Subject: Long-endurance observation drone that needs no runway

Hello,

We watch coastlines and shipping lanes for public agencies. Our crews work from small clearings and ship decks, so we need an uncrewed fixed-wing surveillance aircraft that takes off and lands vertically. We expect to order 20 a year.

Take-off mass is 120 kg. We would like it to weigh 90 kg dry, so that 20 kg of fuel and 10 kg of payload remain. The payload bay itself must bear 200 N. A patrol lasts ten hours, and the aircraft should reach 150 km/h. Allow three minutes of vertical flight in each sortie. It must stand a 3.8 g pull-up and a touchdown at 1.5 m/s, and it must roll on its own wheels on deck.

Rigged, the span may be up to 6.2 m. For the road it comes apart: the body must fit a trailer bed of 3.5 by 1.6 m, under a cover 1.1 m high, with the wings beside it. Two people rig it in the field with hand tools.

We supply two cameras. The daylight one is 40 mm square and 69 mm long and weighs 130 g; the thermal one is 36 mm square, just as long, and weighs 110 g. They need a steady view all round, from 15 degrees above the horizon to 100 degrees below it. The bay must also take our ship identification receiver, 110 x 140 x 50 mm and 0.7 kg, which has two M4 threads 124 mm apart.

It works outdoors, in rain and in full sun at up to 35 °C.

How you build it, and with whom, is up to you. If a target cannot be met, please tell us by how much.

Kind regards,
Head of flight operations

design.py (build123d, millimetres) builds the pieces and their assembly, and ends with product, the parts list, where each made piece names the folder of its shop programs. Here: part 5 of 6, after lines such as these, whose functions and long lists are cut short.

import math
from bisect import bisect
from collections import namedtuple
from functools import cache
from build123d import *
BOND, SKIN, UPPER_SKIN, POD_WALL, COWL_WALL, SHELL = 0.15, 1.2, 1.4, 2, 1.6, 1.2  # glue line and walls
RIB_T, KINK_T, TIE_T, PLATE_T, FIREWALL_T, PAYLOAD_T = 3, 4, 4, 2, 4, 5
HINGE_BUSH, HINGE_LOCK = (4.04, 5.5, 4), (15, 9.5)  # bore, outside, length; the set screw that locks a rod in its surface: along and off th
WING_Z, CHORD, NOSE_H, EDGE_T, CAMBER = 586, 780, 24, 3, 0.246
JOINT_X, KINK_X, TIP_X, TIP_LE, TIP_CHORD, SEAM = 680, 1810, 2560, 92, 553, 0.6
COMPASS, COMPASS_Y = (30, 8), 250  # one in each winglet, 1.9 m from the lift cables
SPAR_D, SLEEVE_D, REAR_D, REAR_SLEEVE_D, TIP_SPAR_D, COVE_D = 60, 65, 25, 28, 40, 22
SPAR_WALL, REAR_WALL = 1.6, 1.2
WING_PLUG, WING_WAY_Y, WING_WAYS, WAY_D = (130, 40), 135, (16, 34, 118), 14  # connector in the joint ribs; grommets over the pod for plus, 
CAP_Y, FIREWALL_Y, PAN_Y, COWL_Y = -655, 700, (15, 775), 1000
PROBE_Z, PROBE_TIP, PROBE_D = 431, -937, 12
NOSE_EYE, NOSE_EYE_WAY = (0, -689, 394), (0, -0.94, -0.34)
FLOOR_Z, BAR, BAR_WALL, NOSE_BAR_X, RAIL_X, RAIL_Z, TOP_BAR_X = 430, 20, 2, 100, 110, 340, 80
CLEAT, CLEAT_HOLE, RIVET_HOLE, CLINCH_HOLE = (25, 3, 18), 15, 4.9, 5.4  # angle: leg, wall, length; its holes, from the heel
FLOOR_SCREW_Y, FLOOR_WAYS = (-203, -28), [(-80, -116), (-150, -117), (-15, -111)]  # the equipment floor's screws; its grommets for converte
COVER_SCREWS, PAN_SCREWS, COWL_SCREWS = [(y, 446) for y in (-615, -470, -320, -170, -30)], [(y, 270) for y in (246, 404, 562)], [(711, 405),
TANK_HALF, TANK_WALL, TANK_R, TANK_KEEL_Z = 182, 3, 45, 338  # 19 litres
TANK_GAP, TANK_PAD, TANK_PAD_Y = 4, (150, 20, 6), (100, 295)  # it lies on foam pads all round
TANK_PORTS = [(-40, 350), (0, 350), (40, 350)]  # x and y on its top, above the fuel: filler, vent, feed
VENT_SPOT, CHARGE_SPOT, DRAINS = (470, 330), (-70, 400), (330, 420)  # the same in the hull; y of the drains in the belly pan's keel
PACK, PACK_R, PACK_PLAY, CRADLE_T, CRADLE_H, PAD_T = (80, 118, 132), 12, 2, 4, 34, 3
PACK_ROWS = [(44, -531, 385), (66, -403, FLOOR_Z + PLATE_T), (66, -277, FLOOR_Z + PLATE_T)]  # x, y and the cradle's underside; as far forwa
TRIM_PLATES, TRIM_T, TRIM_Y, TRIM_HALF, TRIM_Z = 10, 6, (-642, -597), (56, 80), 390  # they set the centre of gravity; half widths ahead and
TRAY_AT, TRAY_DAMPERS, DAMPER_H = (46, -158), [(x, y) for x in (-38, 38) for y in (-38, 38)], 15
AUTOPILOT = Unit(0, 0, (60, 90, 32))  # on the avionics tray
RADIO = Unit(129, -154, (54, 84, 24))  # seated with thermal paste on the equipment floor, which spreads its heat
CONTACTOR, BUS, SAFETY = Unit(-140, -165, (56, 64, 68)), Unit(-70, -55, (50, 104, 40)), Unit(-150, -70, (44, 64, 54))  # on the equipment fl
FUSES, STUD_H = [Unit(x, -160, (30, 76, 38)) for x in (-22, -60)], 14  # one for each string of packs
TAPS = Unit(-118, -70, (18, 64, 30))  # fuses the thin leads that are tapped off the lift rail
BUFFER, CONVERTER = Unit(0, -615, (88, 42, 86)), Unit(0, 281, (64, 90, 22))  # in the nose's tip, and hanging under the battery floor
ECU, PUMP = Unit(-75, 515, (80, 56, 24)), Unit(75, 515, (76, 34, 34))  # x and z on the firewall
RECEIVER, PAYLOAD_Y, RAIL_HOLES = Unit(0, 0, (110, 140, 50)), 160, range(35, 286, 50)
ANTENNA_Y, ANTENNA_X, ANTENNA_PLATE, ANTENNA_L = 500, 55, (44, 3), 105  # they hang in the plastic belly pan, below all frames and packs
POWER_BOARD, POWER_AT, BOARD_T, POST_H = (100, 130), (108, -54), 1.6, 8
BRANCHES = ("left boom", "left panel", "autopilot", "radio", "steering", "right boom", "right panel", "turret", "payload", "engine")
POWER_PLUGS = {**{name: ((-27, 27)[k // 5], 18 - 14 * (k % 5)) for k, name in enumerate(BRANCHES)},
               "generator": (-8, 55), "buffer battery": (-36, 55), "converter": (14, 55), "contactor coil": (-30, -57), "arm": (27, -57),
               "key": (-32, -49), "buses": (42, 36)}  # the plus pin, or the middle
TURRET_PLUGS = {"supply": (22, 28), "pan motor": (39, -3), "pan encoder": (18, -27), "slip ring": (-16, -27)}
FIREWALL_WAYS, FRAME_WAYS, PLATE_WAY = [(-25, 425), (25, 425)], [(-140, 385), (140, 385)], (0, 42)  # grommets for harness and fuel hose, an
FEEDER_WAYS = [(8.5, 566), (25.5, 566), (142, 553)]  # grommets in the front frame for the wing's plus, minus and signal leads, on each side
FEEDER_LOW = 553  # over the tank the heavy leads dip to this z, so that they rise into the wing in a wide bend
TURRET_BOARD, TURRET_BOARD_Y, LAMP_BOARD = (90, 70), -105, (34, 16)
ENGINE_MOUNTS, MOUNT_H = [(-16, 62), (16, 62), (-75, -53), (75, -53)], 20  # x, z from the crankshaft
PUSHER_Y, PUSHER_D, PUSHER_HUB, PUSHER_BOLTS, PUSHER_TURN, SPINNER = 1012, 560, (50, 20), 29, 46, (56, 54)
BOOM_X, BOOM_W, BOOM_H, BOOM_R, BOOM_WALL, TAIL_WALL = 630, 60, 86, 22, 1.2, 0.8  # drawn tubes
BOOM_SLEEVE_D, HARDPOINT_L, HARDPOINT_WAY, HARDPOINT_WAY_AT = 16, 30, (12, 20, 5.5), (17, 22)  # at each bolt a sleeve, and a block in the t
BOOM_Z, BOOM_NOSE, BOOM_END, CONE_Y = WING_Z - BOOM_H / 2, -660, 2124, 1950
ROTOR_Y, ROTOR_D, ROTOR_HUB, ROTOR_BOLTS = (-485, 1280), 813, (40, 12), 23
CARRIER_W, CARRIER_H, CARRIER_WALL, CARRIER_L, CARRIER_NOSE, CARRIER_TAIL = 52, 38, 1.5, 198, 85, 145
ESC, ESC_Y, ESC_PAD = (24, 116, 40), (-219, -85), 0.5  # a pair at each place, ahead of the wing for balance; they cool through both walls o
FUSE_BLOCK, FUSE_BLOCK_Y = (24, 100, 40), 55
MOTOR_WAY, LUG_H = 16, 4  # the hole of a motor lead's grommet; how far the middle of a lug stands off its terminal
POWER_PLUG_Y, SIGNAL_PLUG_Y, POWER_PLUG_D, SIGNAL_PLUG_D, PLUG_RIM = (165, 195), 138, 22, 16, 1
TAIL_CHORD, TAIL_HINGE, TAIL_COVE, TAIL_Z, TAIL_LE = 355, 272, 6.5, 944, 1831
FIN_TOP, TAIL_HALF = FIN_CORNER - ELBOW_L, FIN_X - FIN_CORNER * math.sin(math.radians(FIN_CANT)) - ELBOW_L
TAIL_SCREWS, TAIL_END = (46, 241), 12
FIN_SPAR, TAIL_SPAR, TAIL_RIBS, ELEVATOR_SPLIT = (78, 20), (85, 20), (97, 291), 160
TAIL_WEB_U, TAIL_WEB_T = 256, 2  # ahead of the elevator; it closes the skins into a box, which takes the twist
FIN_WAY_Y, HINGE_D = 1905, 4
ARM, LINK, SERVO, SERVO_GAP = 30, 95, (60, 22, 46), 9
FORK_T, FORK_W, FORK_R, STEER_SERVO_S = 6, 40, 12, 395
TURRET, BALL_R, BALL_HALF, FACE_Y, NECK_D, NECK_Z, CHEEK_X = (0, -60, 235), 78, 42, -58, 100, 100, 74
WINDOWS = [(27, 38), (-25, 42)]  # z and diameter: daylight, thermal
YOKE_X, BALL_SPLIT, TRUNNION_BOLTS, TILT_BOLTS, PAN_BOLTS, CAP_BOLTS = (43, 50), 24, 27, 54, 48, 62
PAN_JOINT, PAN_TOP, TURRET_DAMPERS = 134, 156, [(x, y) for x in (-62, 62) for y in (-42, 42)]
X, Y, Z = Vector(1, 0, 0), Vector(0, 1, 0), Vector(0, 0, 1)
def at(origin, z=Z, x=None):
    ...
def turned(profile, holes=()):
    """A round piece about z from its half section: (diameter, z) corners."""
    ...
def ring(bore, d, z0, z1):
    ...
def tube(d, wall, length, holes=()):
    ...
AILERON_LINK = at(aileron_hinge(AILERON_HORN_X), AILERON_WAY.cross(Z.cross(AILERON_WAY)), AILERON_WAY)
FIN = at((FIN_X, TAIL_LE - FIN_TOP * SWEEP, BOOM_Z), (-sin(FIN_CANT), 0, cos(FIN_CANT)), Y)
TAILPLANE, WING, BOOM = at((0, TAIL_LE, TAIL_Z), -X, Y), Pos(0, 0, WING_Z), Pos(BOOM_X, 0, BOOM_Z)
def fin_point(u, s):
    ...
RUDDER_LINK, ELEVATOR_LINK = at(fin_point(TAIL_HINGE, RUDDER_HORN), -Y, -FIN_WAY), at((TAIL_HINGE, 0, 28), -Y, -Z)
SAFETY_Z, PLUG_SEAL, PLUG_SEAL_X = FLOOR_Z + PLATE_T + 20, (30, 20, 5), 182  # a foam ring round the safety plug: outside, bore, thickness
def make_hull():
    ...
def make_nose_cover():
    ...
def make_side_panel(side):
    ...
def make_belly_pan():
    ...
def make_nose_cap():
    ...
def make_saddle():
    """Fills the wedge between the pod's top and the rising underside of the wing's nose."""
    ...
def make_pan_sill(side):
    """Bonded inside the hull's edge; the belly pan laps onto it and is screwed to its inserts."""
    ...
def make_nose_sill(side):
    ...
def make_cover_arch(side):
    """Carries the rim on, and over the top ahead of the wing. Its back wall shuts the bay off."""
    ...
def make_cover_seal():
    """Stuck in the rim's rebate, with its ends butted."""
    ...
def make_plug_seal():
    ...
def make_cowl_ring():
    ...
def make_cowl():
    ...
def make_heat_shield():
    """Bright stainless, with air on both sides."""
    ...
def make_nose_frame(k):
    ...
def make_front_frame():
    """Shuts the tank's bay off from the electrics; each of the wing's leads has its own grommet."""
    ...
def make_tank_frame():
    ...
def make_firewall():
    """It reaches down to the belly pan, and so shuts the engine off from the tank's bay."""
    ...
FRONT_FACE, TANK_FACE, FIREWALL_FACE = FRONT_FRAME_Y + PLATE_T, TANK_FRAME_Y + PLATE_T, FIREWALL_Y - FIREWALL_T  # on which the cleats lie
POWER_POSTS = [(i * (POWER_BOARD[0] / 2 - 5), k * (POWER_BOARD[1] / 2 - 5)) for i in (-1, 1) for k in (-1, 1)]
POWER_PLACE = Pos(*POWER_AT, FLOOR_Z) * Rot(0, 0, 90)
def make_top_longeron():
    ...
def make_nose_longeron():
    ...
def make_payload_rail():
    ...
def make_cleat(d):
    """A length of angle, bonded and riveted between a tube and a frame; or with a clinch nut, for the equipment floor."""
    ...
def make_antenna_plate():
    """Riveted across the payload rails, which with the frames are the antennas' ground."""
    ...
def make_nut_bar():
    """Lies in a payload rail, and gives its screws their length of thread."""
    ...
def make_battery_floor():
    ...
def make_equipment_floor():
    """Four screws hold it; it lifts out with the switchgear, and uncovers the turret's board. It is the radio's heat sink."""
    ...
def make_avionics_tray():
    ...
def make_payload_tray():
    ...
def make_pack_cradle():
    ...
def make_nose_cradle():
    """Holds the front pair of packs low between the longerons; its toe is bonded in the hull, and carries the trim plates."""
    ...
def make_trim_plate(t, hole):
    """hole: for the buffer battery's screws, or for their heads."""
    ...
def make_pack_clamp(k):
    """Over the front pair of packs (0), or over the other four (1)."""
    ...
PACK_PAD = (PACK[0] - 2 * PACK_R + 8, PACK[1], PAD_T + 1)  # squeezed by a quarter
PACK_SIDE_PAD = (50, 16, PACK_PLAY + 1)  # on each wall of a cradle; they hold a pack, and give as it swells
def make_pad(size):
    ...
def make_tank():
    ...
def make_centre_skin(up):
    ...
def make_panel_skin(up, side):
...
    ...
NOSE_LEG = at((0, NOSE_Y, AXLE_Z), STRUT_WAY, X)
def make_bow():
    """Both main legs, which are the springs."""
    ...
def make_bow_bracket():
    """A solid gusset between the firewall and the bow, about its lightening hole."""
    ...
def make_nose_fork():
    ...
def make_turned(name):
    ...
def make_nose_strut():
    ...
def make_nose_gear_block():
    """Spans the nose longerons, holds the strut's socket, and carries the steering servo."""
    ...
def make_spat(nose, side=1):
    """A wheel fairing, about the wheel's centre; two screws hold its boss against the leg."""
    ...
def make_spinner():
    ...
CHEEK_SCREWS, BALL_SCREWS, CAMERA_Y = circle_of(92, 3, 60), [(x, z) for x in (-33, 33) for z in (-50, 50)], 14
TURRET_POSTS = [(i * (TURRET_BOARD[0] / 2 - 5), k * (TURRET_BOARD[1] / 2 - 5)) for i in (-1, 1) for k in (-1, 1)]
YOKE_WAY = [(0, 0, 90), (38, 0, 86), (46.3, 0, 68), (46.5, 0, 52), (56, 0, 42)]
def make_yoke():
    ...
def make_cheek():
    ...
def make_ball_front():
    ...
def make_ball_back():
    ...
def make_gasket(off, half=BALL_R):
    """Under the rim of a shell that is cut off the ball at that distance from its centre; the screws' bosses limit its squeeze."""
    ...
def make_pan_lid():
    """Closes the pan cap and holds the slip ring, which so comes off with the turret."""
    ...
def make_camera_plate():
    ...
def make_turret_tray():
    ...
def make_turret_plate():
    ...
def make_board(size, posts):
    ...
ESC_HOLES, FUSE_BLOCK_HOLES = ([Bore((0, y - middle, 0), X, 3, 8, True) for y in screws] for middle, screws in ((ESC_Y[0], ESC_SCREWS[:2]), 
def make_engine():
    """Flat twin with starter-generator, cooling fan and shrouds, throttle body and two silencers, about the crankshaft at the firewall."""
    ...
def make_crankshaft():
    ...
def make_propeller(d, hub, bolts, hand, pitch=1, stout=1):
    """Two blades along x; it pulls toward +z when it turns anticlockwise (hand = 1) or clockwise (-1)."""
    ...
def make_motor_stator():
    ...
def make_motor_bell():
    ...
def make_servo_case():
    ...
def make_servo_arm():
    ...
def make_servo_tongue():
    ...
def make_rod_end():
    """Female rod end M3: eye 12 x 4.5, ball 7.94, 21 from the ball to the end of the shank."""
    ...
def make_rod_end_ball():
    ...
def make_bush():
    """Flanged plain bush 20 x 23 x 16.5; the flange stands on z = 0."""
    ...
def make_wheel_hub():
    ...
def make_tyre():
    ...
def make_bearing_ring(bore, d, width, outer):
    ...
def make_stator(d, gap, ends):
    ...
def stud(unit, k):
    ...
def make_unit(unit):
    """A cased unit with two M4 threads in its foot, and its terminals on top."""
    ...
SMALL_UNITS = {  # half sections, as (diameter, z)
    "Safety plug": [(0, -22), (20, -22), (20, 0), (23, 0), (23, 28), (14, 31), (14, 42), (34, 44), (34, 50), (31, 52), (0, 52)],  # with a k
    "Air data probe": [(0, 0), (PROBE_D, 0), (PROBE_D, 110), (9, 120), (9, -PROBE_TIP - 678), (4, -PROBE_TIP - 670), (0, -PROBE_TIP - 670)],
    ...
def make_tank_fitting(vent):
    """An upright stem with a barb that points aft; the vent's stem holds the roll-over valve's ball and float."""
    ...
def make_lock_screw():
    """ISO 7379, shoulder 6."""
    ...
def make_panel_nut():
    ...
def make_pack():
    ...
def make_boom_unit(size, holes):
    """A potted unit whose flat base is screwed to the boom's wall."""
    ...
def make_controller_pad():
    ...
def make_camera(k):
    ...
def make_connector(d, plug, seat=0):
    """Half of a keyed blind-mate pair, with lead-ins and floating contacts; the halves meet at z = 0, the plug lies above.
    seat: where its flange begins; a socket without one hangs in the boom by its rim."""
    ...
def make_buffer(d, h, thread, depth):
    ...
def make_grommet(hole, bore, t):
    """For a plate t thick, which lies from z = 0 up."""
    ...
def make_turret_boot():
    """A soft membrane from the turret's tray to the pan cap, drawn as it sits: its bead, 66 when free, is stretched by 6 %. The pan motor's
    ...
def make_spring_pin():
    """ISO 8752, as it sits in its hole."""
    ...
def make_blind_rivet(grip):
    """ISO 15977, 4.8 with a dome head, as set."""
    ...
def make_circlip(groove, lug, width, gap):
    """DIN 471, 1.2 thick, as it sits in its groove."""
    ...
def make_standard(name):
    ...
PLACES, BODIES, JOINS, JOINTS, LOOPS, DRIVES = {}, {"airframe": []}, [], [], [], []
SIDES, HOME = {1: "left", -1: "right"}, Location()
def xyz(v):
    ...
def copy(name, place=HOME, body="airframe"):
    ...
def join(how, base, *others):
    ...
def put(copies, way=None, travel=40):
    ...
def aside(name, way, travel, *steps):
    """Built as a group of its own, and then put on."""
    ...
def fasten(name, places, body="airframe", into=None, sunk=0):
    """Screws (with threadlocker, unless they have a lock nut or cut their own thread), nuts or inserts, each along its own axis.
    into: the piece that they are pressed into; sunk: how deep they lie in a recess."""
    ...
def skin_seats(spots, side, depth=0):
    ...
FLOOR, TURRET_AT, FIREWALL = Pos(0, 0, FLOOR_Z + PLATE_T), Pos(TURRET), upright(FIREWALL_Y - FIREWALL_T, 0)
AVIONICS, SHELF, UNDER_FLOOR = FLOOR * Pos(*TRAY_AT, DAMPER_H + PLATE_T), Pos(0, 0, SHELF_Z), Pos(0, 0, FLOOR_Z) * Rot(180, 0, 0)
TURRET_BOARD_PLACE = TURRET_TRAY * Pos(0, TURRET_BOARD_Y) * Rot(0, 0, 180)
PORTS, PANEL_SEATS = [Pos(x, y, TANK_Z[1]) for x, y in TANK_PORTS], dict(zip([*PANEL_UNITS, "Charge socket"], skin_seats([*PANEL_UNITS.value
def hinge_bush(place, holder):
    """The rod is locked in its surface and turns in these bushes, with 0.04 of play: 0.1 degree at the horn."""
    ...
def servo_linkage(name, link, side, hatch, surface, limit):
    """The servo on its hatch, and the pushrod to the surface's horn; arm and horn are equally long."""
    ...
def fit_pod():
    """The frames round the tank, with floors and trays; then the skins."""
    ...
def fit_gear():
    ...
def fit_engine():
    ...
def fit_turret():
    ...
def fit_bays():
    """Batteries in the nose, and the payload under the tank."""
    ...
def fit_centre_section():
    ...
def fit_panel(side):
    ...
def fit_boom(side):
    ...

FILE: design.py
def fit_tailplane():
    lower, upper, bay, hatch = (copy(name, TAILPLANE) for name in ("Tailplane lower skin", "Tailplane upper skin", "Elevator servo bay", "Elevator servo hatch"))
    halves = {1: TAILPLANE, -1: TAILPLANE * Rot(180, 0, 0)}
    spar, pin = (copy(name, TAILPLANE * Pos(u, 0, -TUBES[name][2] / 2), body) for name, u, body in (("Tail spar", TAIL_SPAR[0], "airframe"), ("Elevator hinge rod", TAIL_HINGE, "elevator")))
    ribs = [copy("Tail rib", half * Pos(0, 0, s - RIB_T / 2)) for s in TAIL_RIBS for half in halves.values()]
    bushes = [hinge_bush(TAILPLANE * Pos(TAIL_HINGE, 0, k * s), rib) for (s, k), rib in zip([(s, k) for s in TAIL_RIBS for k in halves], ribs)]
    ends = {k: copy("Tailplane end rib", half * Pos(0, 0, -TAIL_HALF)) for k, half in halves.items()}
    webs = [copy("Tail web", TAILPLANE * at((TAIL_WEB_U, 0, k * (TAIL_RIBS[1] - TAIL_RIBS[0])), X, Z)) for k in range(-2, 3)]
    middle, tips = copy("Elevator middle", TAILPLANE, "elevator"), [copy("Elevator outer", half, "elevator") for half in halves.values()]
    seats = lambda k, out: [halves[k] * at((u, 0, -TAIL_HALF - out), -Z) for u in TAIL_SCREWS]
    for base, parts in ((lower, [*ribs, *webs, *ends.values(), bay]), (upper, [*ribs, *webs, *ends.values(), bay, lower]), (spar, ribs[:2]), (middle, tips)):
        join("glue", base, *parts)  # the outer ribs slide on the spar, so that the skins are free to grow in the sun
    frame = aside("tailplane frame", Z, 50, put(ribs[0]), put(spar, X, 640), *(put(rib, way, 440) for rib, way in zip(ribs[1:], (X, -X, X))), put(bushes, X, 10),
                  *(put(end, k * X) + fasten("Insert M4x8", seats(k, 0), into=end) for k, end in ends.items()))
    return (aside("tailplane", Z, 60, put(lower), frame, put(webs, Z, 30), put(bay, Z, 50), put(upper, Z, 50), aside("elevator", Y, 60, put(middle), put(tips[0], -X), put(tips[1], X)), put(pin, X, 1050),
                  servo_linkage("elevator", TAILPLANE * ELEVATOR_LINK, 1, hatch, middle, 25))
            + fasten("Cap screw M4x14", [p for k in SIDES for p in seats(k, 8)]))


def fit_covers():
    plug = copy("Safety plug", at((SAFETY.x - SAFETY.size[0] / 2, SAFETY.y, SAFETY_Z), -X))
    join("press", "Safety socket-1", plug)  # it latches in its socket, and is pulled by hand
    return (put(copy("Belly pan"), -Z, 100) + fasten("Button screw M4x8", [p for k in SIDES for p in skin_seats(PAN_SCREWS, k)])
            + put(copy("Nose cover"), Z, 220) + fasten("Button screw M4x8", [p for k in SIDES for p in skin_seats(COVER_SCREWS, k)])), put(plug, -X, 80)


HANDS = {}  # of each lift rotor: 1 if it turns anticlockwise, seen from above
(POD_STEPS, AVIONICS_STEPS), BOOM_STEPS, (COVER_STEPS, ARMING) = fit_pod(), [fit_boom(side) for side in SIDES], fit_covers()
ORDER = (POD_STEPS + fit_gear() + fit_engine() + fit_turret() + AVIONICS_STEPS + fit_bays() + fit_centre_section() + BOOM_STEPS[0][0] + BOOM_STEPS[1][0] + fit_tailplane()
         + fit_panel(1) + fit_panel(-1) + COVER_STEPS + BOOM_STEPS[0][1] + BOOM_STEPS[1][1] + ARMING)


# ---------------------------------------------------------------- harness

CABLES = []


def cable(d, *points, body="airframe", finish="black rubber", reach=5):
    """Straight runs through the points, with the corners rounded; a bend begins up to reach diameters before its corner."""
    points, through = [Vector(p) for p in points], []
    for k, (a, b) in enumerate(zip(points, points[1:])):
        way, first, last = (b - a).normalized(), k == 0, k == len(points) - 2
        bend = min(reach * d, (b - a).length * (0.9 if first or last else 0.48))
        through += [[body, xyz(p), xyz(way)] for p in (a + way * bend * (not first), b - way * bend * (not last))]
    CABLES.append({"d": d, "finish": finish, "through": through})


def point(place, *local):
    return (place * Pos(*local)).position


def terminal(unit, k, lift=45):
    """The way down to a unit's terminal on the equipment floor or the nose's shelf."""
    top = point(SHELF if unit is BUFFER else FLOOR, unit.x, unit.y, 0) + stud(unit, k)
    return top + Z * lift, top


def board(plug, along=None):
    """The way down to a plug of the power board; along: from its first pin."""
    x, y = POWER_PLUGS[plug]
    x += along if along is not None else math.copysign(6, x) if plug in BRANCHES else 2 * (plug != "buses")
    return [point(POWER_PLACE, x, y, POST_H + BOARD_T + z) for z in (45, 10)]


def down(unit, dx, dy):
    """The way down to a socket on top of the autopilot or the radio."""
    face, lift = (FLOOR, 43) if unit is RADIO else (AVIONICS, 26)
    return [point(face, unit.x + dx, unit.y + dy, unit.size[2] + z) for z in (lift, 0)]


def through_floor(way, aside):
    """The way down through a grommet of the equipment floor."""
    x, y = FLOOR_WAYS[way]
    return [(x + aside, y, FLOOR_Z + z) for z in (76, 26, -18)]


def to_converter(x):
    return [(x, y, FLOOR_Z - 12) for y in (-190, CONVERTER.size[1] / 2 - CONVERTER.y)]


def wire_lift():
    """Two strings of three packs, left and right; 35 mm2, and 50 mm2 where both run together."""
    red, black = "red rubber", "black rubber"
    pole = lambda k, row, plus, out: [(k * (PACK_ROWS[row][0] + PACK[0] / 2 + x), PACK_ROWS[row][1] + 40 * plus, 492) for x in (0, out)]
    for k, fuse in zip(SIDES, FUSES):
        cable(10.5, *pole(k, 0, 1, 38), *pole(k, 1, -1, 28)[::-1], finish=red)
        cable(10.5, *pole(k, 1, 1, 34), *pole(k, 2, -1, 34)[::-1], finish=red)
        cable(10.5, *pole(k, 2, 1, 34), (k * 135, -200, 545), *terminal(fuse, 0, 75), finish=red)
        cable(10.5, *pole(k, 0, -1, 16), (k * 112, -525, 468), (k * 128, -470, 468), (k * 155, -260, 468), (k * 155, -200, 525), (k * 100 - 20, -100, 562), *terminal(BUS, 3, 75))
        cable(10.5, *terminal(fuse, 1, 70)[::-1], *terminal(SAFETY, 0, 58), finish=red)
        for n, finish in enumerate((red, black)):  # each is held by a grommet in the front frame and one in the wing, and lies in the ribs' holes
            (lane, high), x, z = FEEDER_WAYS[n], WING_WAYS[n], WING_Z + (52, 39)[n]
            cable(10.5, *terminal(BUS, 2 * n, 94)[::-1], *((k * lane, y, high) for y in (-42, -10, 24)), *((k * x, WING_WAY_Y - back, up) for back, up in ((73, FEEDER_LOW), (0, FEEDER_LOW), (0, z))),
                  *((k * u, 186, z) for u in (110, 150, 530)), (k * BOOM_X, POWER_PLUG_Y[n], 656), (k * BOOM_X, POWER_PLUG_Y[n], WING_Z + PLUG_RIM + POWER_PLUG_D + 2), finish=finish)
    for a, b in (((SAFETY, 1, 66), (CONTACTOR, 0, 52)), ((CONTACTOR, 1, 45), (BUS, 1, 73))):
        cable(12.5, *terminal(*a)[::-1], *terminal(*b), finish=red)
    cable(10.5, *terminal(SAFETY, 1, 26)[::-1], *terminal(TAPS, 1, 50), finish=red)  # the only tap: behind the safety plug, and heavy as far as its fuses
    socket = lambda aside: [point(PANEL_SEATS["Charge socket"], aside, 0, z) for z in (-30, -50)]
    for n, finish in enumerate((red, black)):
        cable(3, *terminal(*((TAPS, 0, 30), (BUS, 3, 25))[n])[::-1], *through_floor(0, 4 * n - 2), *to_converter(-24 + 6 * n), finish=finish)  # 2.5 mm2, on 10 A
        cable(4, *terminal(*((TAPS, 2, 45), (BUS, 3, 35))[n])[::-1], *through_floor(1, 5 * n - 2.5), *socket(8 * n - 4)[::-1], finish=finish)  # charging: 4 mm2, on 32 A
    cable(6, *to_converter(10)[::-1], *through_floor(2, 2)[::-1], *board("converter"))

def wire_pod():
    """The avionics rail, signals and fuel; a lead of 5 or more holds both poles."""
    red = "red rubber"
    for k in SIDES:
        for limb, y, end in (("boom", -2.6, [(k * BOOM_X, SIGNAL_PLUG_Y, 630), (k * BOOM_X, SIGNAL_PLUG_Y, WING_Z + PLUG_RIM + SIGNAL_PLUG_D + 2)]),
                             ("panel", 2.6, [(k * 600, WING_PLUG[0] - 8, 626), (k * (JOINT_X - SIGNAL_PLUG_D - 2), WING_PLUG[0], 626)])):
            lane, high = FEEDER_WAYS[2]
            cable(5, *board(f"{SIDES[k]} {limb}")[::-1], *((k * (lane + y), v, high) for v in (-36, -8, 20, 60)), *((k * WING_WAYS[2], WING_WAY_Y + y, z) for z in (high, WING_Z - 6, WING_Z + 10, 622)),
                  (k * 150, 125 + y, 622), (k * 520, 125 + y, 622), *end)
    behind = lambda name, aside=0, up=0: [point(PANEL_SEATS[name], aside, up, z) for z in (-30, -55)]
    aft = lambda k, x, z: [*((k * 182, -37 + 2 * x, high) for high in (490, 440, 415)), *((k * FRAME_WAYS[1][0] + x, y, FRAME_WAYS[1][1] + z) for y in (-25, -5, 20, 375, 405, 440))]  # down past the floor, and beside the tank's keel
    from_nose = lambda k, z: [(k * 50, -610, 545), (k * 70, -603, 505), (k * 90, -597, z + 22), (k * 100, -560, z), (k * 116, -490, z), (k * 120, -250, z), (k * 168, -225, z + 30), (k * 176, -190, z + 35)]
    to_controller = lambda dx: [(ECU.x + dx, 640, ECU.y), (ECU.x + dx, FIREWALL_Y - FIREWALL_T - ECU.size[2], ECU.y)]
    cable(3, *terminal(BUFFER, 0, 12)[::-1], *from_nose(1, 456), (100, -110, 510), *board("buffer battery", 7))
    cable(3, *terminal(BUFFER, 1, 12)[::-1], *from_nose(-1, 456), *aft(-1, -5, 2), *behind("Master switch", -4)[::-1], finish=red)
    cable(3, *behind("Master switch", 4), *aft(-1, -2.5, 5)[::-1], (-100, -12, 530), (30, -12, 510), *board("buffer battery", 0), finish=red)
    cable(6, *terminal(BUFFER, 1, 16)[::-1], *from_nose(-1, 447), *aft(-1, 0, -4), *to_controller(-10))  # for the starter
    cable(3, *behind("Master switch", 0, 4), *aft(-1, 2, 5)[::-1], (-100, -16, 536), (30, -40, 520), *board("key"))  # the key's other poles: the contactor's coil,
    cable(3, *behind("Master switch", 0, -4), *aft(-1, 5, 2)[::-1], (-100, -20, 540), *through_floor(2, -3), *to_converter(0))  # the converter's enable,
    cable(3, *behind("Master switch"), *to_controller(-30))  # and the generator's
    cable(3, (CONTACTOR.x + 28, CONTACTOR.y + 24, 470), (-95, -116, 480), (-20, -112, 505), *board("contactor coil"))
    cable(7, *board("generator")[::-1], *aft(1, 2, -3.5), (60, 520, 420), *to_controller(0))
    cable(3, *board("engine")[::-1], *aft(1, -5, -1), (60, 520, 430), *to_controller(15))
    cable(3, *board("payload")[::-1], *aft(1, 4, 4)[:6], (144, 36, 386), (135, 60, 350), (128, 64, 318), (40, 64, 305), (40, PAYLOAD_Y - RECEIVER.size[1] / 2, 305))
    cable(3, *behind("Ignition switch"), *to_controller(-22))
    cable(3, (ECU.x + 40, 685, ECU.y), (PUMP.x - 38, 685, PUMP.y))
    through_wall = lambda k, *ys: [(FIREWALL_WAYS[k][0], y, FIREWALL_WAYS[k][1]) for y in ys]  # straight on under the engine's plate
    cable(8, (ECU.x + 30, FIREWALL_FACE - ECU.size[2], ECU.y), (ECU.x + 30, 630, ECU.y), *through_wall(0, 630, 742), (FIREWALL_WAYS[0][0], 742, 474), reach=3.1)
    hose = "#d8c040 rubber"
    barb, vent = lambda k: [point(PORTS[k], 0, y, 10) for y in (16, 80)], skin_seats([VENT_SPOT], -1)[0]
    cable(7, point(PORTS[2], 0, 0, -16), (TANK_PORTS[2][0], TANK_PORTS[2][1], TANK_KEEL_Z + 8), (0, 260, TANK_KEEL_Z + 8), finish=hose)  # pickup, on the keel's floor
    cable(7, *barb(2), (PUMP.x + 20, 560, 440), (PUMP.x + 20, 678, 455), (PUMP.x + 20, 678, PUMP.y - 17), finish=hose)
    cable(7, (PUMP.x - 20, FIREWALL_FACE - PUMP.size[2], PUMP.y), (PUMP.x - 20, 630, PUMP.y), *through_wall(1, 630, 780), (14, 828, 452), finish=hose)
    cable(7, *barb(1), (0, 490, 574), (0, 510, 440), (-125, VENT_SPOT[0], 385), point(vent, 0, 0, -24), point(vent, 0, 0, 0), finish=hose)  # vent: up over the fuel, then overboard
    cable(7, *barb(0), (-50, 560, 500), *behind("Fuelling valve")[::-1], finish=hose)
    cable(5, *board("autopilot")[::-1], *down(AUTOPILOT, 14, 30))
    cable(4, *board("buses")[::-1], *down(AUTOPILOT, 22, 18))
    mast = lambda k: [(k * ANTENNA_X, ANTENNA_Y, RAIL_Z + z) for z in (34, -BAR / 2 - ANTENNA_PLATE[1] + 10)]
    cable(5, *down(RADIO, 16, 30)[::-1], *aft(1, -1.5, 4.5), *mast(1))  # coaxial
    cable(5, (-20, PAYLOAD_Y + RECEIVER.size[1] / 2, 305), (-20, 440, 305), (-20, 462, 374), *mast(-1))  # coaxial
    cable(2, *board("arm")[::-1], *down(AUTOPILOT, 4, 30))
    cable(3, *(point(FLOOR, BUS.x + BUS.size[0] / 2 + x, BUS.y - 35, z) for x, z in ((0, 15), (35, 15), (35, 60))), *down(AUTOPILOT, -22, 30))  # the bus bar's current sensor
    cable(3, *board("radio")[::-1], *down(RADIO, 0, 30))
    cable(3, *down(AUTOPILOT, 22, 0)[::-1], *down(RADIO, -16, 0))
    top = PACK_ROWS[1][2] + CRADLE_T + PAD_T + PACK[2] + PLATE_T + 5
    for k, (_, y, _) in enumerate(PACK_ROWS[1:]):
        cable(3, (25, y, top), (36 - 4 * k, y + 10, top), (36 - 4 * k, -200, top), *down(AUTOPILOT, -14 + 8 * k, -30))
    past_packs = lambda z, dx: [(2 * dx, -650, 476 - dx), (54, -641, 478 - dx), (82, -606, 474 - dx), (97, -585, z), (115, -490, z), (120, -208, z), (100, -208, 505), *down(AUTOPILOT, 8 + dx, -30)]
    cable(6, *((0, y, PROBE_Z) for y in (-670, -646)), *past_packs(448, 0))
    cable(3, Vector(NOSE_EYE) - Vector(NOSE_EYE_WAY) * 22, Vector(NOSE_EYE) - Vector(NOSE_EYE_WAY) * 42, *past_packs(441, 6))
    cable(3, point(NOSE_LEG, 0, 48, STEER_SERVO_S + 36), point(NOSE_LEG, 0, 62, STEER_SERVO_S + 36), (12, -350, 505), (12, -130, 515), *board("steering"))


def wire_turret():
    on = lambda *points: [Vector(TURRET) + Vector(p) for p in points]
    plug = lambda name: [point(TURRET_BOARD_PLACE, *TURRET_PLUGS[name], POST_H + BOARD_T + z) for z in (26, 5)]
    over = PAN_TOP + 16
    cable(4, *plug("supply")[::-1], (-8, -90, 416), (8, -85, 416), (8, -85, 490), *board("turret"))
    cable(3, *on((0, 0, PAN_TOP + 1.5), (0, 0, over)), *plug("slip ring"))
    cable(2.5, *on((4, 0, PAN_TOP + 1.5), (4, 0, 280)), *down(RADIO, -12, 30))  # video, to the radio
    cable(2, *plug("pan motor")[::-1], *on((-45, 30, over), (*PLATE_WAY, over), (*PLATE_WAY, 150), (0, 39, 144), (0, 39, 130.5), (0, 23, 130.5)))
    cable(2, *on((0, -18, 153), (0, -16.5, 154), (0, -16.5, over)), *plug("pan encoder"))
    for k in SIDES:
        way = [(k * x, y + 2, z) for x, y, z in YOKE_WAY]
        cable(2.5, *on((0, 0, 118), *way, (k * 70.5, 0, 24), (k * 69.5, 0, 16), (k * (65 + k), 0, 16)), body="turret pan")
    cable(2.5, *on((0, 0, 118), *[(-x, y - 2, z) for x, y, z in YOKE_WAY], (-70.4, 0, 22), (-70.4, 0, 0), (-60, 0, 0)), body="turret pan")
    for z, _ in WINDOWS:
        cable(2.5, *on((-60, 0, 0), (-28, 0, 0), (-28, 21, 0), (0, 22, z), (0, CAMERA_Y, z)), body="turret tilt")
    cable(2, *on((-60, 0, 2.5), *((x, y, 2.5) for x, y in ((-27, 0), (-27, CAMERA_Y + 4), (0.5, CAMERA_Y + 4)))), body="turret tilt")  # gyro


def wire_side(side):
    boom, flip = lambda *points: [Vector(side * BOOM_X, 0, BOOM_Z) + Vector(p) for p in points], lambda v: Vector(side * v.X, v.Y, v.Z)
    power, signal, top = BOOM_H / 2 + PLUG_RIM - POWER_PLUG_D - 2, BOOM_H / 2 + PLUG_RIM - SIGNAL_PLUG_D - 2, ESC[2] / 2
    face, (ahead, behind), half = BOOM_W / 2 - BOOM_WALL - FUSE_BLOCK[0], ESC_Y, ESC[1] / 2
    lug = lambda y, z: (face - LUG_H, FUSE_BLOCK_Y + y, z)  # all its terminals face the opening; the leads lie along the block, and end in flat lugs
    plus, minus = POWER_PLUG_Y
    cable(10.5, *boom((0, plus, power), (-3, plus, -19), lug(42, -12)), finish="red rubber")
    cable(10.5, *boom((0, minus, power), (-14, minus, -17), (-14, 120, -12), lug(24, 9)))
    for up in (1, -1):  # the controllers on one wall drive the upper motors, those on the other the lower
        cable(11, *boom(lug(-10 - 16 * up, 9), (6 * up - 7, FUSE_BLOCK_Y - 42 - 16 * up, 31), (7 * up, -45, 31), (7 * up, ahead + 85, 31), (9 * up, ahead + 44, top + LUG_H)))  # both poles, 10 mm2
        cable(11, *boom(lug(-20 - 16 * up, -9), (7 * up - 8, 13 - 7 * up, -9), (11 * up - 2, behind + half, -9)))
        into_motor = lambda axis, way: [(7 * up, axis - way * (CARRIER_L - 8), -10 * up), (7 * up, axis, -10 * up), (-2 * up, axis, 27 * up)]
        cable(9, *boom((11 * up, ahead - half, -8 * up), *into_motor(ROTOR_Y[0], -1)), reach=3.1)  # three phases of 6 mm2, and between them the cores of the angle sensor
        cable(9, *boom((12 * up, behind + 44, -top - LUG_H), (8 * up, 0, -31), (8 * up, 230, -31), *((HARDPOINT_WAY_AT[0] * up, y, -HARDPOINT_WAY_AT[1]) for y in (270, 980)), (7 * up, 1060, -10 * up), *into_motor(ROTOR_Y[1], 1)), reach=3.1)
    port = lambda wall, y: [(wall * 20, y, z) for z in (top, top + 7)]  # buses A and B run into and out of each controller in turn, and on to the tail
    cable(3.5, *boom((0, SIGNAL_PLUG_Y, signal), (0, SIGNAL_PLUG_Y, 19), (-20, 118, top + 7), *port(-1, behind + 25)[::-1]))
    for a, b in (((-1, behind - 25), (-1, ahead + 25)), ((-1, ahead - 25), (1, ahead - 25)), ((1, ahead + 25), (1, behind - 25))):
        cable(3.5, *boom(*port(*a), *port(*b)[::-1]))
    fin = lambda u, s: flip(point(FIN, *fin_point(u, s)))
    into = lambda link, aside=0: [flip(point(link, 32 + aside, -LINK - y, 0)) for y in (80, 48)]
    cable(3.5, *boom(*port(1, behind + 25), (20, 980, top + 7), (19, 1060, -10), (18, 1440, -10), (-side * 20, 1750, -15), (-side * 20, 1880, -15), (-side * 6, FIN_WAY_Y, 0), (-side * 6, FIN_WAY_Y, 54)), fin(103, 72), *into(FIN * RUDDER_LINK, 2))
    if side > 0:
        cable(3.5, *into(FIN * RUDDER_LINK, -2)[::-1], fin(102, 160), fin(102, FIN_TOP + 12), *(point(TAILPLANE, u, 0, s) for u, s in ((130, -TAIL_HALF - 10), (130, -90), (102, -60))), *into(TAILPLANE * ELEVATOR_LINK))
    wing = lambda *points: [flip(point(WING, *p)) for p in points]
    start = [(JOINT_X + SIGNAL_PLUG_D + 2, *WING_PLUG), (JOINT_X + 60, *WING_PLUG)]
    cable(3, *wing(*start, (900, 128, 42), (1840, 128, 42), (1880, 280, 68), (1880, 345, 66), (1880, 410, 22)), *into(WING * AILERON_LINK, -2))
    cable(3, *into(WING * AILERON_LINK, 2)[::-1], *wing((1886, 410, 22), (1886, 345, 66), (1886, 280, 68), (2000, 208, 42), (2400, 208, 38), (TIP_X - 20, 193, 34), (TIP_X + 15, 193, 34)),
          *(flip(point(WING * COMPASS_SEAT, 0, 0, COMPASS[1] + z)) for z in (22, 0)))  # bus C runs on to the compass
    cable(3, *wing(*start, (900, 124, 36), (1850, 124, 36), (2000, 204, 34), (2400, 204, 32), (TIP_X - 20, 188, 31), (TIP_X + 15, 188, 31)), flip(point(WING * LAMP, 24, 0, -14)), flip(point(WING * LAMP, 24, 0, 5)), flip(point(WING * LAMP, 15, 0, 3)))


wire_lift()
wire_pod()
wire_turret()
wire_side(1)
wire_side(-1)


# ---------------------------------------------------------------- pieces and product

ALU, STRONG, STEEL, GEAR_STEEL, NYLON, SHEET = "aluminium 6061-T6", "aluminium 7075-T6", "stainless steel 304", "structural steel S355", "PA12", "ASA"
LEG_STEEL, FOAM = "alloy steel 42CrMo4", "foam"
GREY, DARK, RAW, BARE, BLACK, BRIGHT, ZINC, BOARD = "#97989a paint", "#38393b paint", "white plastic", "aluminium", "#1b1b1d paint", "stainless steel", "zinc steel", "green plastic"
MADE = {
    (SHEET, GREY): ["Hull", "Nose cover", "Side panel left", "Side panel right", "Centre upper skin", "Centre lower skin", "Panel upper skin left", "Panel upper skin right",
        "Panel lower skin left", "Panel lower skin right", "Tailplane upper skin", "Tailplane lower skin"],
    (SHEET, DARK): ["Belly pan"],
    (SHEET, RAW): ["Centre rib", "Centre joint rib", "Panel joint rib", "Panel rib", "Lap rib", "Kink rib", "Inner taper rib", "Outer taper rib", "Tail rib", "Tail web"],
    (NYLON, GREY): ["Nose cap", "Wing saddle", "Cowl", "Aileron servo hatch left", "Aileron servo hatch right", "Aileron inner left", "Aileron inner right", "Aileron outer left",
        "Aileron outer right", "Winglet front left", "Winglet front right", "Winglet rear left", "Winglet rear right", "Boom collar", "Boom nose", "Tail cone left", "Tail cone right",
        "Fin left", "Fin right", "Fin cap left", "Fin cap right", "Rudder left", "Rudder right", "Rudder servo hatch left", "Rudder servo hatch right", "Tailplane end rib",
        "Elevator servo hatch", "Elevator middle", "Elevator outer", "Wheel fairing left", "Wheel fairing right", "Nose wheel fairing", "Turret yoke", "Turret cheek", "Ball front",
        "Ball back", "Tail collar", "Fuse cover"],
    (NYLON, RAW): ["Nose sill left", "Nose sill right", "Cover arch left", "Cover arch right", "Pan sill left", "Pan sill right", "Cowl ring", "Battery cradle", "Aileron servo bay left", "Aileron servo bay right",
        "Elevator servo bay", "Nose gear block", "Nose cradle", "Spar nose", "Rear spar nose", "Boom hardpoint"],
    (ALU, BARE): ["Nose frame A", "Nose frame B", "Nose frame C", "Front frame", "Tank rear frame", "Frame cleat", "Floor cleat", "Antenna plate", "Top longeron", "Nose longeron", "Payload rail",
        "Battery floor", "Equipment floor", "Avionics tray", "Payload tray", "Turret tray", "Turret plate", "Camera plate", "Front fitting", "Rear fitting", "Sleeve tie", "Bow bracket",
        "Battery clamp", "Rear sleeve", "Rear spar",
        "Tip spar", "Cove spar", "Boom bolt sleeve", "Longeron sleeve", "Fin spar", "Tail spar", "Carrier sleeve", "Mount side plate", "Axle washer", "Strut socket",
        "Strut collar", "Pan shaft", "Pan housing", "Pan cap", "Trunnion", "Tilt housing", "Rail nut bar", "Bearing spacer", "Wing bush", "Lock fitting", "Nose clamp", "Pan lid", "Buffer shelf",
        "Centre stringer", "Inner stringer", "Short stringer", "Middle stringer", "Panel stringer", "Taper stringer", "Aileron stringer"],
    ("HDPE", "white plastic"): ["Fuel tank"],
    ("FR4", BOARD): ["Power board", "Turret board", "Lamp board left", "Lamp board right"],
    (STRONG, BARE): ["Spar sleeve", "Panel spar", "Firewall"],
    (STEEL, BRIGHT): ["Aileron hinge rod", "Rudder hinge rod", "Elevator hinge rod", "Balance weight", "Exhaust stack", "Heat shield", "Stack collar"],
    ("resin", "clear"): ["Tip lens left"],
    ("resin", "#2f6b3c plastic"): ["Tip lens right"],
    (ALU, GREY): ["Boom tube", "Tail tube left", "Tail tube right", "Front motor carrier", "Rear motor carrier"],
    (ALU, BLACK): ["Motor plate", "Rotor hub plate", "Pusher hub plate"],
    (STRONG, DARK): ["Main gear bow"],
    (GEAR_STEEL, ZINC): ["Wheel axle", "Trim plate"],
    (LEG_STEEL, ZINC): ["Nose fork", "Nose strut"],
    (FOAM, "#2a2a2c plastic"): ["Tank pad", "Pack pad", "Pack side pad", "Ball gasket", "Cheek gasket", "Plug seal", "Fuse cover gasket"],
    (NYLON, DARK): ["Spinner"],
}


def folder(name):
    return name.lower().replace(" ", "_")


def copies(name, piece):
    return [place * piece for place in PLACES[name]]


if __name__ == "__main__":
    assembly = Compound(children=[
        *copies("Payload rail", make_payload_rail()),  # Payload rail
        *copies("Nose longeron", make_nose_longeron()),  # Nose longeron
        *copies("Top longeron", make_top_longeron()),  # Top longeron
        *copies("Rail nut bar", make_nut_bar()),  # Rail nut bar
        *copies("Wing bush", make_turned("Wing bush")),  # Wing bush
        *copies("Nose frame A", make_nose_frame(0)),  # Nose frame A
        *copies("Nose frame B", make_nose_frame(1)),  # Nose frame B
        *copies("Nose frame C", make_nose_frame(2)),  # Nose frame C
        *copies("Front frame", make_front_frame()),  # Front frame
        *copies("Tank rear frame", make_tank_frame()),  # Tank rear frame
        *copies("Firewall", make_firewall()),  # Firewall
        *copies("Frame cleat", make_cleat(RIVET_HOLE)),  # Frame cleat
        *copies("Floor cleat", make_cleat(CLINCH_HOLE)),  # Floor cleat
        *copies("Antenna plate", make_antenna_plate()),  # Antenna plate
        *copies("Fuel tank", make_tank()),  # Fuel tank
        *copies("Tank pad", make_pad(TANK_PAD)),  # Tank pad
        *copies("Hull", make_hull()),  # Hull
        *copies("Battery floor", make_battery_floor()),  # Battery floor
        *copies("Equipment floor", make_equipment_floor()),  # Equipment floor
        *copies("Nose gear block", make_nose_gear_block()),  # Nose gear block
        *copies("Turret tray", make_turret_tray()),  # Turret tray
        *copies("Turret plate", make_turret_plate()),  # Turret plate
        *copies("Side panel left", make_side_panel(1)),  # Side panel left
        *copies("Side panel right", make_side_panel(-1)),  # Side panel right
        *copies("Pan sill left", make_pan_sill(1)),  # Pan sill left
        *copies("Pan sill right", make_pan_sill(-1)),  # Pan sill right
        *copies("Nose cap", make_nose_cap()),  # Nose cap
        *copies("Cowl ring", make_cowl_ring()),  # Cowl ring
        *copies("Power board", make_board(POWER_BOARD, POWER_POSTS)),  # Power board
        *copies("Turret board", make_board(TURRET_BOARD, TURRET_POSTS)),  # Turret board
        *copies("Longeron sleeve", make_tube("Longeron sleeve")),  # Longeron sleeve
        *copies("Bow bracket", make_bow_bracket()),  # Bow bracket
        *copies("Avionics tray", make_avionics_tray()),  # Avionics tray
        *copies("Boom tube", make_boom_tube()),  # Boom tube
        *copies("Fuse cover", make_fuse_cover()),  # Fuse cover
        *copies("Fuse cover gasket", make_fuse_cover_gasket()),  # Fuse cover gasket
        *copies("Tail tube left", make_tail_tube(1)),  # Tail tube left
        *copies("Tail cone left", make_tail_cone(1)),  # Tail cone left
        *copies("Boom nose", make_boom_nose()),  # Boom nose
        *copies("Front motor carrier", make_motor_carrier(CARRIER_NOSE, CARRIER_L)),  # Front motor carrier
        *copies("Rear motor carrier", make_motor_carrier(CARRIER_L, CARRIER_TAIL)),  # Rear motor carrier
        *copies("Boom collar", make_boom_collar()),  # Boom collar
        *copies("Tail collar", make_tail_collar()),  # Tail collar
        *copies("Boom bolt sleeve", make_turned("Boom bolt sleeve")),  # Boom bolt sleeve
        *copies("Boom hardpoint", make_boom_hardpoint()),  # Boom hardpoint
        *copies("Fin left", make_fin(1)),  # Fin left
        *copies("Fin cap left", make_fin_cap(1)),  # Fin cap left
        *copies("Rudder servo hatch left", make_rudder_hatch(1)),  # Rudder servo hatch left
        *copies("Rudder left", make_rudder(1)),  # Rudder left
        *copies("Fin spar", make_tube("Fin spar")),  # Fin spar
        *copies("Rudder hinge rod", make_tube("Rudder hinge rod")),  # Rudder hinge rod
        *copies("Carrier sleeve", make_tube("Carrier sleeve")),  # Carrier sleeve
        *copies("Motor plate", make_motor_plate()),  # Motor plate
        *copies("Rotor hub plate", make_hub_plate(ROTOR_HUB[0], ROTOR_BOLTS, 4, 4.3)),  # Rotor hub plate
        *copies("Mount side plate", make_mount_plate()),  # Mount side plate
        *copies("Tail tube right", make_tail_tube(-1)),  # Tail tube right
        *copies("Tail cone right", make_tail_cone(-1)),  # Tail cone right
        *copies("Fin right", make_fin(-1)),  # Fin right
        *copies("Fin cap right", make_fin_cap(-1)),  # Fin cap right
        *copies("Rudder servo hatch right", make_rudder_hatch(-1)),  # Rudder servo hatch right
        *copies("Rudder right", make_rudder(-1)),  # Rudder right
        *copies("Belly pan", make_belly_pan()),  # Belly pan
        *copies("Nose cover", make_nose_cover()),  # Nose cover
        *copies("Strut socket", make_turned("Strut socket")),  # Strut socket
        *copies("Nose strut", make_nose_strut()),  # Nose strut
        *copies("Nose fork", make_nose_fork()),  # Nose fork
        *copies("Strut collar", make_turned("Strut collar")),  # Strut collar
        *copies("Nose wheel fairing", make_spat(True)),  # Nose wheel fairing
        *copies("Wheel axle", make_turned("Wheel axle")),  # Wheel axle
        *copies("Bearing spacer", make_turned("Bearing spacer")),  # Bearing spacer
        *copies("Axle washer", make_turned("Axle washer")),  # Axle washer
        *copies("Wheel fairing left", make_spat(False, 1)),  # Wheel fairing left
        *copies("Wheel fairing right", make_spat(False, -1)),  # Wheel fairing right
        *copies("Main gear bow", make_bow()),  # Main gear bow
        *copies("Cowl", make_cowl()),  # Cowl
        *copies("Exhaust stack", make_turned("Exhaust stack")),  # Exhaust stack
        *copies("Heat shield", make_heat_shield()),  # Heat shield
        *copies("Stack collar", make_turned("Stack collar")),  # Stack collar
        *copies("Pusher hub plate", make_hub_plate(SPINNER[0], PUSHER_BOLTS, 6, 5.3)),  # Pusher hub plate
        *copies("Spinner", make_spinner()),  # Spinner
        *copies("Ball front", make_ball_front()),  # Ball front
        *copies("Turret yoke", make_yoke()),  # Turret yoke
        *copies("Pan shaft", make_turned("Pan shaft")),  # Pan shaft
        *copies("Pan housing", make_turned("Pan housing")),  # Pan housing
        *copies("Pan cap", make_turned("Pan cap")),  # Pan cap
        *copies("Camera plate", make_camera_plate()),  # Camera plate
        *copies("Ball back", make_ball_back()),  # Ball back
        *copies("Balance weight", make_tube("Balance weight")),  # Balance weight
        *copies("Trunnion", make_turned("Trunnion")),  # Trunnion
        *copies("Tilt housing", make_turned("Tilt housing")),  # Tilt housing
        *copies("Turret cheek", make_cheek()),  # Turret cheek
        *copies("Ball gasket", make_gasket(BALL_SPLIT, BALL_HALF)),  # Ball gasket
        *copies("Cheek gasket", make_gasket(YOKE_X[1])),  # Cheek gasket
        *copies("Pan lid", make_pan_lid()),  # Pan lid
        *copies("Battery cradle", make_pack_cradle()),  # Battery cradle
        *copies("Trim plate", make_trim_plate(TRIM_T, 9)),  # Trim plate
        *copies("Buffer shelf", make_trim_plate(PLATE_T, 4.5)),  # Buffer shelf
        *copies("Cap screw M5x70", make_standard("Cap screw M5x70")),  # Cap screw M5x70
        *copies("Nose cradle", make_nose_cradle()),  # Nose cradle
        *copies("Pack pad", make_pad(PACK_PAD)),  # Pack pad
        *copies("Pack side pad", make_pad(PACK_SIDE_PAD)),  # Pack side pad
        *copies("Nose sill left", make_nose_sill(1)),  # Nose sill left
        *copies("Nose sill right", make_nose_sill(-1)),  # Nose sill right
        *copies("Cover arch left", make_cover_arch(1)),  # Cover arch left
        *copies("Cover arch right", make_cover_arch(-1)),  # Cover arch right
        *copies("Plug seal", make_plug_seal()),  # Plug seal
        *copies("Nose clamp", make_pack_clamp(0)),  # Nose clamp
        *copies("Battery clamp", make_pack_clamp(1)),  # Battery clamp
        *copies("Payload tray", make_payload_tray()),  # Payload tray
        *copies("Centre lower skin", make_centre_skin(-1)),  # Centre lower skin
        *copies("Centre upper skin", make_centre_skin(1)),  # Centre upper skin
        *copies("Spar sleeve", make_tube("Spar sleeve")),  # Spar sleeve
        *copies("Rear sleeve", make_tube("Rear sleeve")),  # Rear sleeve
        *copies("Wing saddle", make_saddle()),  # Wing saddle
        *copies("Front fitting", make_front_fitting()),  # Front fitting
        *copies("Rear fitting", make_rear_fitting()),  # Rear fitting
        *copies("Lock fitting", make_lock_fitting()),  # Lock fitting
        *copies("Sleeve tie", make_sleeve_tie()),  # Sleeve tie
        *copies("Centre stringer", make_tube("Centre stringer")),  # Centre stringer
        *copies("Short stringer", make_tube("Short stringer")),  # Short stringer
        *copies("Inner stringer", make_tube("Inner stringer")),  # Inner stringer
        *copies("Middle stringer", make_tube("Middle stringer")),  # Middle stringer
        *copies("Panel stringer", make_tube("Panel stringer")),  # Panel stringer
        *copies("Taper stringer", make_tube("Taper stringer")),  # Taper stringer
        *copies("Aileron stringer", make_tube("Aileron stringer")),  # Aileron stringer
        *copies("Centre rib", make_wing_rib(SLEEVE_D, REAR_SLEEVE_D, "open")),  # Centre rib
        *copies("Centre joint rib", make_wing_rib(SLEEVE_D, REAR_SLEEVE_D, "joint")),  # Centre joint rib
        *copies("Tailplane lower skin", make_tail_skin(-1)),  # Tailplane lower skin
        *copies("Tailplane upper skin", make_tail_skin(1)),  # Tailplane upper skin
        *copies("Elevator servo bay", make_elevator_bay()),  # Elevator servo bay
        *copies("Elevator servo hatch", make_elevator_hatch()),  # Elevator servo hatch
        *copies("Tail spar", make_tube("Tail spar")),  # Tail spar
        *copies("Elevator hinge rod", make_tube("Elevator hinge rod")),  # Elevator hinge rod
        *copies("Tail rib", make_tail_rib()),  # Tail rib
        *copies("Tail web", make_tail_web()),  # Tail web
        *copies("Tailplane end rib", make_tail_end_rib()),  # Tailplane end rib

        *copies("Elevator middle", make_elevator(True)),  # Elevator middle
        *copies("Elevator outer", make_elevator(False)),  # Elevator outer
        *copies("Panel lower skin left", make_panel_skin(-1, 1)),  # Panel lower skin left
        *copies("Panel upper skin left", make_panel_skin(1, 1)),  # Panel upper skin left
        *copies("Aileron servo bay left", make_aileron_bay(1)),  # Aileron servo bay left
        *copies("Winglet front left", make_winglet_front(1)),  # Winglet front left
        *copies("Winglet rear left", make_winglet_rear(1)),  # Winglet rear left
        *copies("Tip lens left", make_tip_lens(1)),  # Tip lens left
        *copies("Aileron servo hatch left", make_aileron_hatch(1)),  # Aileron servo hatch left
        *copies("Panel spar", make_tube("Panel spar")),  # Panel spar
        *copies("Rear spar", make_tube("Rear spar")),  # Rear spar
        *copies("Spar nose", make_spar_nose(SPAR_D, SPAR_WALL)),  # Spar nose
        *copies("Rear spar nose", make_spar_nose(REAR_D, REAR_WALL)),  # Rear spar nose
        *copies("Tip spar", make_tube("Tip spar")),  # Tip spar
        *copies("Panel joint rib", make_wing_rib(SPAR_D, REAR_D, "joint")),  # Panel joint rib
        *copies("Panel rib", make_wing_rib(SPAR_D, REAR_D, "open")),  # Panel rib
        *copies("Lap rib", make_wing_rib(SPAR_D, REAR_D, "lap")),  # Lap rib
        *copies("Kink rib", make_wing_rib(SPAR_D, REAR_D, "kink")),  # Kink rib
        *copies("Inner taper rib", make_taper_rib(0)),  # Inner taper rib
        *copies("Outer taper rib", make_taper_rib(1)),  # Outer taper rib
        *copies("Cove spar", make_tube("Cove spar")),  # Cove spar
        *copies("Aileron hinge rod", make_tube("Aileron hinge rod")),  # Aileron hinge rod
        *copies("Lamp board left", make_lamp_board()),  # Lamp board left
        *copies("Aileron inner left", make_aileron(0, 1)),  # Aileron inner left
        *copies("Aileron outer left", make_aileron(1, 1)),  # Aileron outer left
        *copies("Panel lower skin right", make_panel_skin(-1, -1)),  # Panel lower skin right
        *copies("Panel upper skin right", make_panel_skin(1, -1)),  # Panel upper skin right
        *copies("Aileron servo bay right", make_aileron_bay(-1)),  # Aileron servo bay right
        *copies("Winglet front right", make_winglet_front(-1)),  # Winglet front right
        *copies("Winglet rear right", make_winglet_rear(-1)),  # Winglet rear right
        *copies("Tip lens right", make_tip_lens(-1)),  # Tip lens right
        *copies("Aileron servo hatch right", make_aileron_hatch(-1)),  # Aileron servo hatch right
        *copies("Lamp board right", make_lamp_board()),  # Lamp board right
        *copies("Aileron inner right", make_aileron(0, -1)),  # Aileron inner right
        *copies("Aileron outer right", make_aileron(1, -1)),  # Aileron outer right
        *copies("Tank bushing", turned(SMALL_UNITS["Tank bushing"])),  # Tank bushing
        *copies("Tank fitting", make_tank_fitting(False)),  # Tank fitting
        *copies("Tank vent", make_tank_fitting(True)),  # Tank vent
        *copies("Air data probe", turned(SMALL_UNITS["Air data probe"])),  # Air data probe
        *copies("Pilot camera", turned(SMALL_UNITS["Pilot camera"])),  # Pilot camera
        *copies("Damper", make_buffer(15, DAMPER_H, 4, 5)),  # Damper
        *copies("Firewall grommet", make_grommet(14, 8.5, FIREWALL_T)),  # Firewall grommet
        *copies("Frame grommet", make_grommet(22, 16, PLATE_T)),  # Frame grommet
        *copies("Wing grommet", make_grommet(WAY_D, 10.5, 1.5)),  # Wing grommet
        *copies("Feeder grommet", make_grommet(WAY_D, 10.5, PLATE_T)),  # Feeder grommet
        *copies("Turret boot", make_turret_boot()),  # Turret boot
        *copies("Engine controller", make_unit(ECU)),  # Engine controller
        *copies("Fuel pump", make_unit(PUMP)),  # Fuel pump
        *copies("Engine mount", make_buffer(25, MOUNT_H, 6, 7)),  # Engine mount
        *copies("Contactor", make_unit(CONTACTOR)),  # Contactor
        *copies("Main fuse", make_unit(FUSES[0])),  # Main fuse
        *copies("Backup converter", make_unit(CONVERTER)),  # Backup converter
        *copies("Bus bar", make_unit(BUS)),  # Bus bar
        *copies("Buffer battery", make_unit(BUFFER)),  # Buffer battery
        *copies("Safety socket", make_unit(SAFETY)),  # Safety socket
        *copies("Tap fuses", make_unit(TAPS)),  # Tap fuses
        *copies("Cover seal", make_cover_seal()),  # Cover seal
        *copies("Link antenna", turned(SMALL_UNITS["Belly antenna"])),  # Link antenna
        *copies("Ship antenna", turned(SMALL_UNITS["Belly antenna"])),  # Ship antenna
        *copies("Compass", turned(SMALL_UNITS["Compass"])),  # Compass
        *copies("Blind rivet 4.8x10", make_blind_rivet(CLEAT[1] + PLATE_T)),  # Blind rivet 4.8x10
        *copies("Blind rivet 4.8x12", make_blind_rivet(CLEAT[1] + FIREWALL_T)),  # Blind rivet 4.8x12
        *copies("Turret grommet", make_grommet(8, 4.5, PLATE_T)),  # Turret grommet
        *copies("Vent grommet", make_grommet(10, 7, 2.5)),  # Vent grommet
        *copies("Master switch", turned(SMALL_UNITS["Panel unit"])),  # Master switch
        *copies("Panel nut", make_panel_nut()),  # Panel nut
        *copies("Ignition switch", turned(SMALL_UNITS["Panel unit"])),  # Ignition switch
        *copies("Fuelling valve", turned(SMALL_UNITS["Panel unit"])),  # Fuelling valve
        *copies("Charge socket", turned(SMALL_UNITS["Panel unit"])),  # Charge socket
        *copies("Autopilot", make_unit(AUTOPILOT)),  # Autopilot
        *copies("Data radio", make_unit(RADIO)),  # Data radio
        *copies("Power socket", make_connector(POWER_PLUG_D, False)),  # Power socket
        *copies("Signal socket", make_connector(SIGNAL_PLUG_D, False)),  # Signal socket
        *copies("Motor controller", make_boom_unit(ESC, ESC_HOLES)),  # Motor controller
        *copies("Controller pad", make_controller_pad()),  # Controller pad
        *copies("Fuse block", make_boom_unit(FUSE_BLOCK, FUSE_BLOCK_HOLES)),  # Fuse block
        *copies("Rivet nut", turned(SMALL_UNITS["Rivet nut"])),  # Rivet nut
        *copies("Motor grommet", make_grommet(MOTOR_WAY, 9, CARRIER_WALL)),  # Motor grommet
        *copies("Lift motor stator", make_motor_stator()),  # Lift motor stator
        *copies("Lift motor bell", make_motor_bell()),  # Lift motor bell
        *copies("Lift rotor CW", make_propeller(ROTOR_D, ROTOR_HUB, (ROTOR_BOLTS, 4, 4.3), -1)),  # Lift rotor CW
        *copies("Lift rotor CCW", make_propeller(ROTOR_D, ROTOR_HUB, (ROTOR_BOLTS, 4, 4.3), 1)),  # Lift rotor CCW
        *copies("Servo case", make_servo_case()),  # Servo case
        *copies("Servo arm", make_servo_arm()),  # Servo arm
        *copies("Rod end", make_rod_end()),  # Rod end
        *copies("Rod end ball", make_rod_end_ball()),  # Rod end ball
        *copies("Hinge bush", ring(*HINGE_BUSH[:2], -HINGE_BUSH[2] / 2, HINGE_BUSH[2] / 2)),  # Hinge bush
        *copies("Wing lock screw", make_lock_screw()),  # Wing lock screw
        *copies("Boom washer", ring(8.4, 24, 0, 2)),  # Boom washer
        *copies("Wing washer", ring(8.4, 16, 0, 1.6)),  # Wing washer
        *copies("Safety plug", turned(SMALL_UNITS["Safety plug"])),  # Safety plug
        *copies("Flanged bush", make_bush()),  # Flanged bush
        *copies("Strut circlip", make_circlip(19, 4, 2.6, 3.6)),  # Strut circlip
        *copies("Steering servo case", make_servo_case()),  # Steering servo case
        *copies("Steering servo tongue", make_servo_tongue()),  # Steering servo tongue
        *copies("Collar pin", make_spring_pin()),  # Collar pin
        *copies("Wheel hub", make_wheel_hub()),  # Wheel hub
        *copies("Wheel bearing inner ring", make_bearing_ring(12, 28, 8, False)),  # Wheel bearing inner ring
        *copies("Wheel bearing outer ring", make_bearing_ring(12, 28, 8, True)),  # Wheel bearing outer ring
        *copies("Tyre", make_tyre()),  # Tyre
        *copies("Engine", make_engine()),  # Engine
        *copies("Crankshaft", make_crankshaft()),  # Crankshaft
        *copies("Pusher propeller", make_propeller(PUSHER_D, PUSHER_HUB, (PUSHER_BOLTS, 6, 5.3), -1, 2.3, 1.5)),  # Pusher propeller
        *copies("Daylight window", tube(WINDOWS[0][1] - 0.2, 0, 3)),  # Daylight window
        *copies("Thermal window", tube(WINDOWS[1][1] - 0.2, 0, 3)),  # Thermal window
        *copies("Daylight camera", make_camera(0)),  # Daylight camera
        *copies("Thermal camera", make_camera(1)),  # Thermal camera
        *copies("Gyro module", turned(SMALL_UNITS["Gyro module"])),  # Gyro module
        *copies("Tilt stator", make_stator(40, 25.5, 3.5)),  # Tilt stator
        *copies("Tilt rotor", ring(17, 24.7, 0, 8)),  # Tilt rotor
        *copies("Tilt bearing inner ring", make_bearing_ring(17, 26, 5, False)),  # Tilt bearing inner ring
        *copies("Tilt bearing outer ring", make_bearing_ring(17, 26, 5, True)),  # Tilt bearing outer ring
        *copies("Tilt encoder", ring(25.6, 40, 0, 6)),  # Tilt encoder
        *copies("Tilt encoder ring", ring(17.02, 25, 0, 6)),  # Tilt encoder ring
        *copies("Pan stator", make_stator(50, 35, 4)),  # Pan stator
        *copies("Pan rotor", ring(26, 33.8, 0, 8)),  # Pan rotor
        *copies("Pan encoder", ring(33.6, 44, 0, 8)),  # Pan encoder
        *copies("Pan encoder ring", ring(25.03, 33, 0, 4)),  # Pan encoder ring
        *copies("Slip ring body", turned(SMALL_UNITS["Slip ring body"])),  # Slip ring body
        *copies("Slip ring rotor", turned(SMALL_UNITS["Slip ring rotor"])),  # Slip ring rotor
        *copies("Pan circlip", make_circlip(23.9, 4.4, 3, 4.2)),  # Pan circlip
        *copies("Pan bearing inner ring", make_bearing_ring(30, 42, 7, False)),  # Pan bearing inner ring
        *copies("Pan bearing outer ring", make_bearing_ring(30, 42, 7, True)),  # Pan bearing outer ring
        *copies("Pan top bearing inner ring", make_bearing_ring(25, 37, 7, False)),  # Pan top bearing inner ring
        *copies("Pan top bearing outer ring", make_bearing_ring(25, 37, 7, True)),  # Pan top bearing outer ring
        *copies("Satellite antenna", turned(SMALL_UNITS["Satellite antenna"])),  # Satellite antenna
        *copies("Lift battery", make_pack()),  # Lift battery
        *copies("Ship identification receiver", make_unit(RECEIVER)),  # Ship identification receiver
        *copies("Panel socket", make_connector(SIGNAL_PLUG_D, False, RIB_T + SEAM)),  # Panel socket
        *copies("Power plug", make_connector(POWER_PLUG_D, True, SKIN + BOND - PLUG_RIM)),  # Power plug
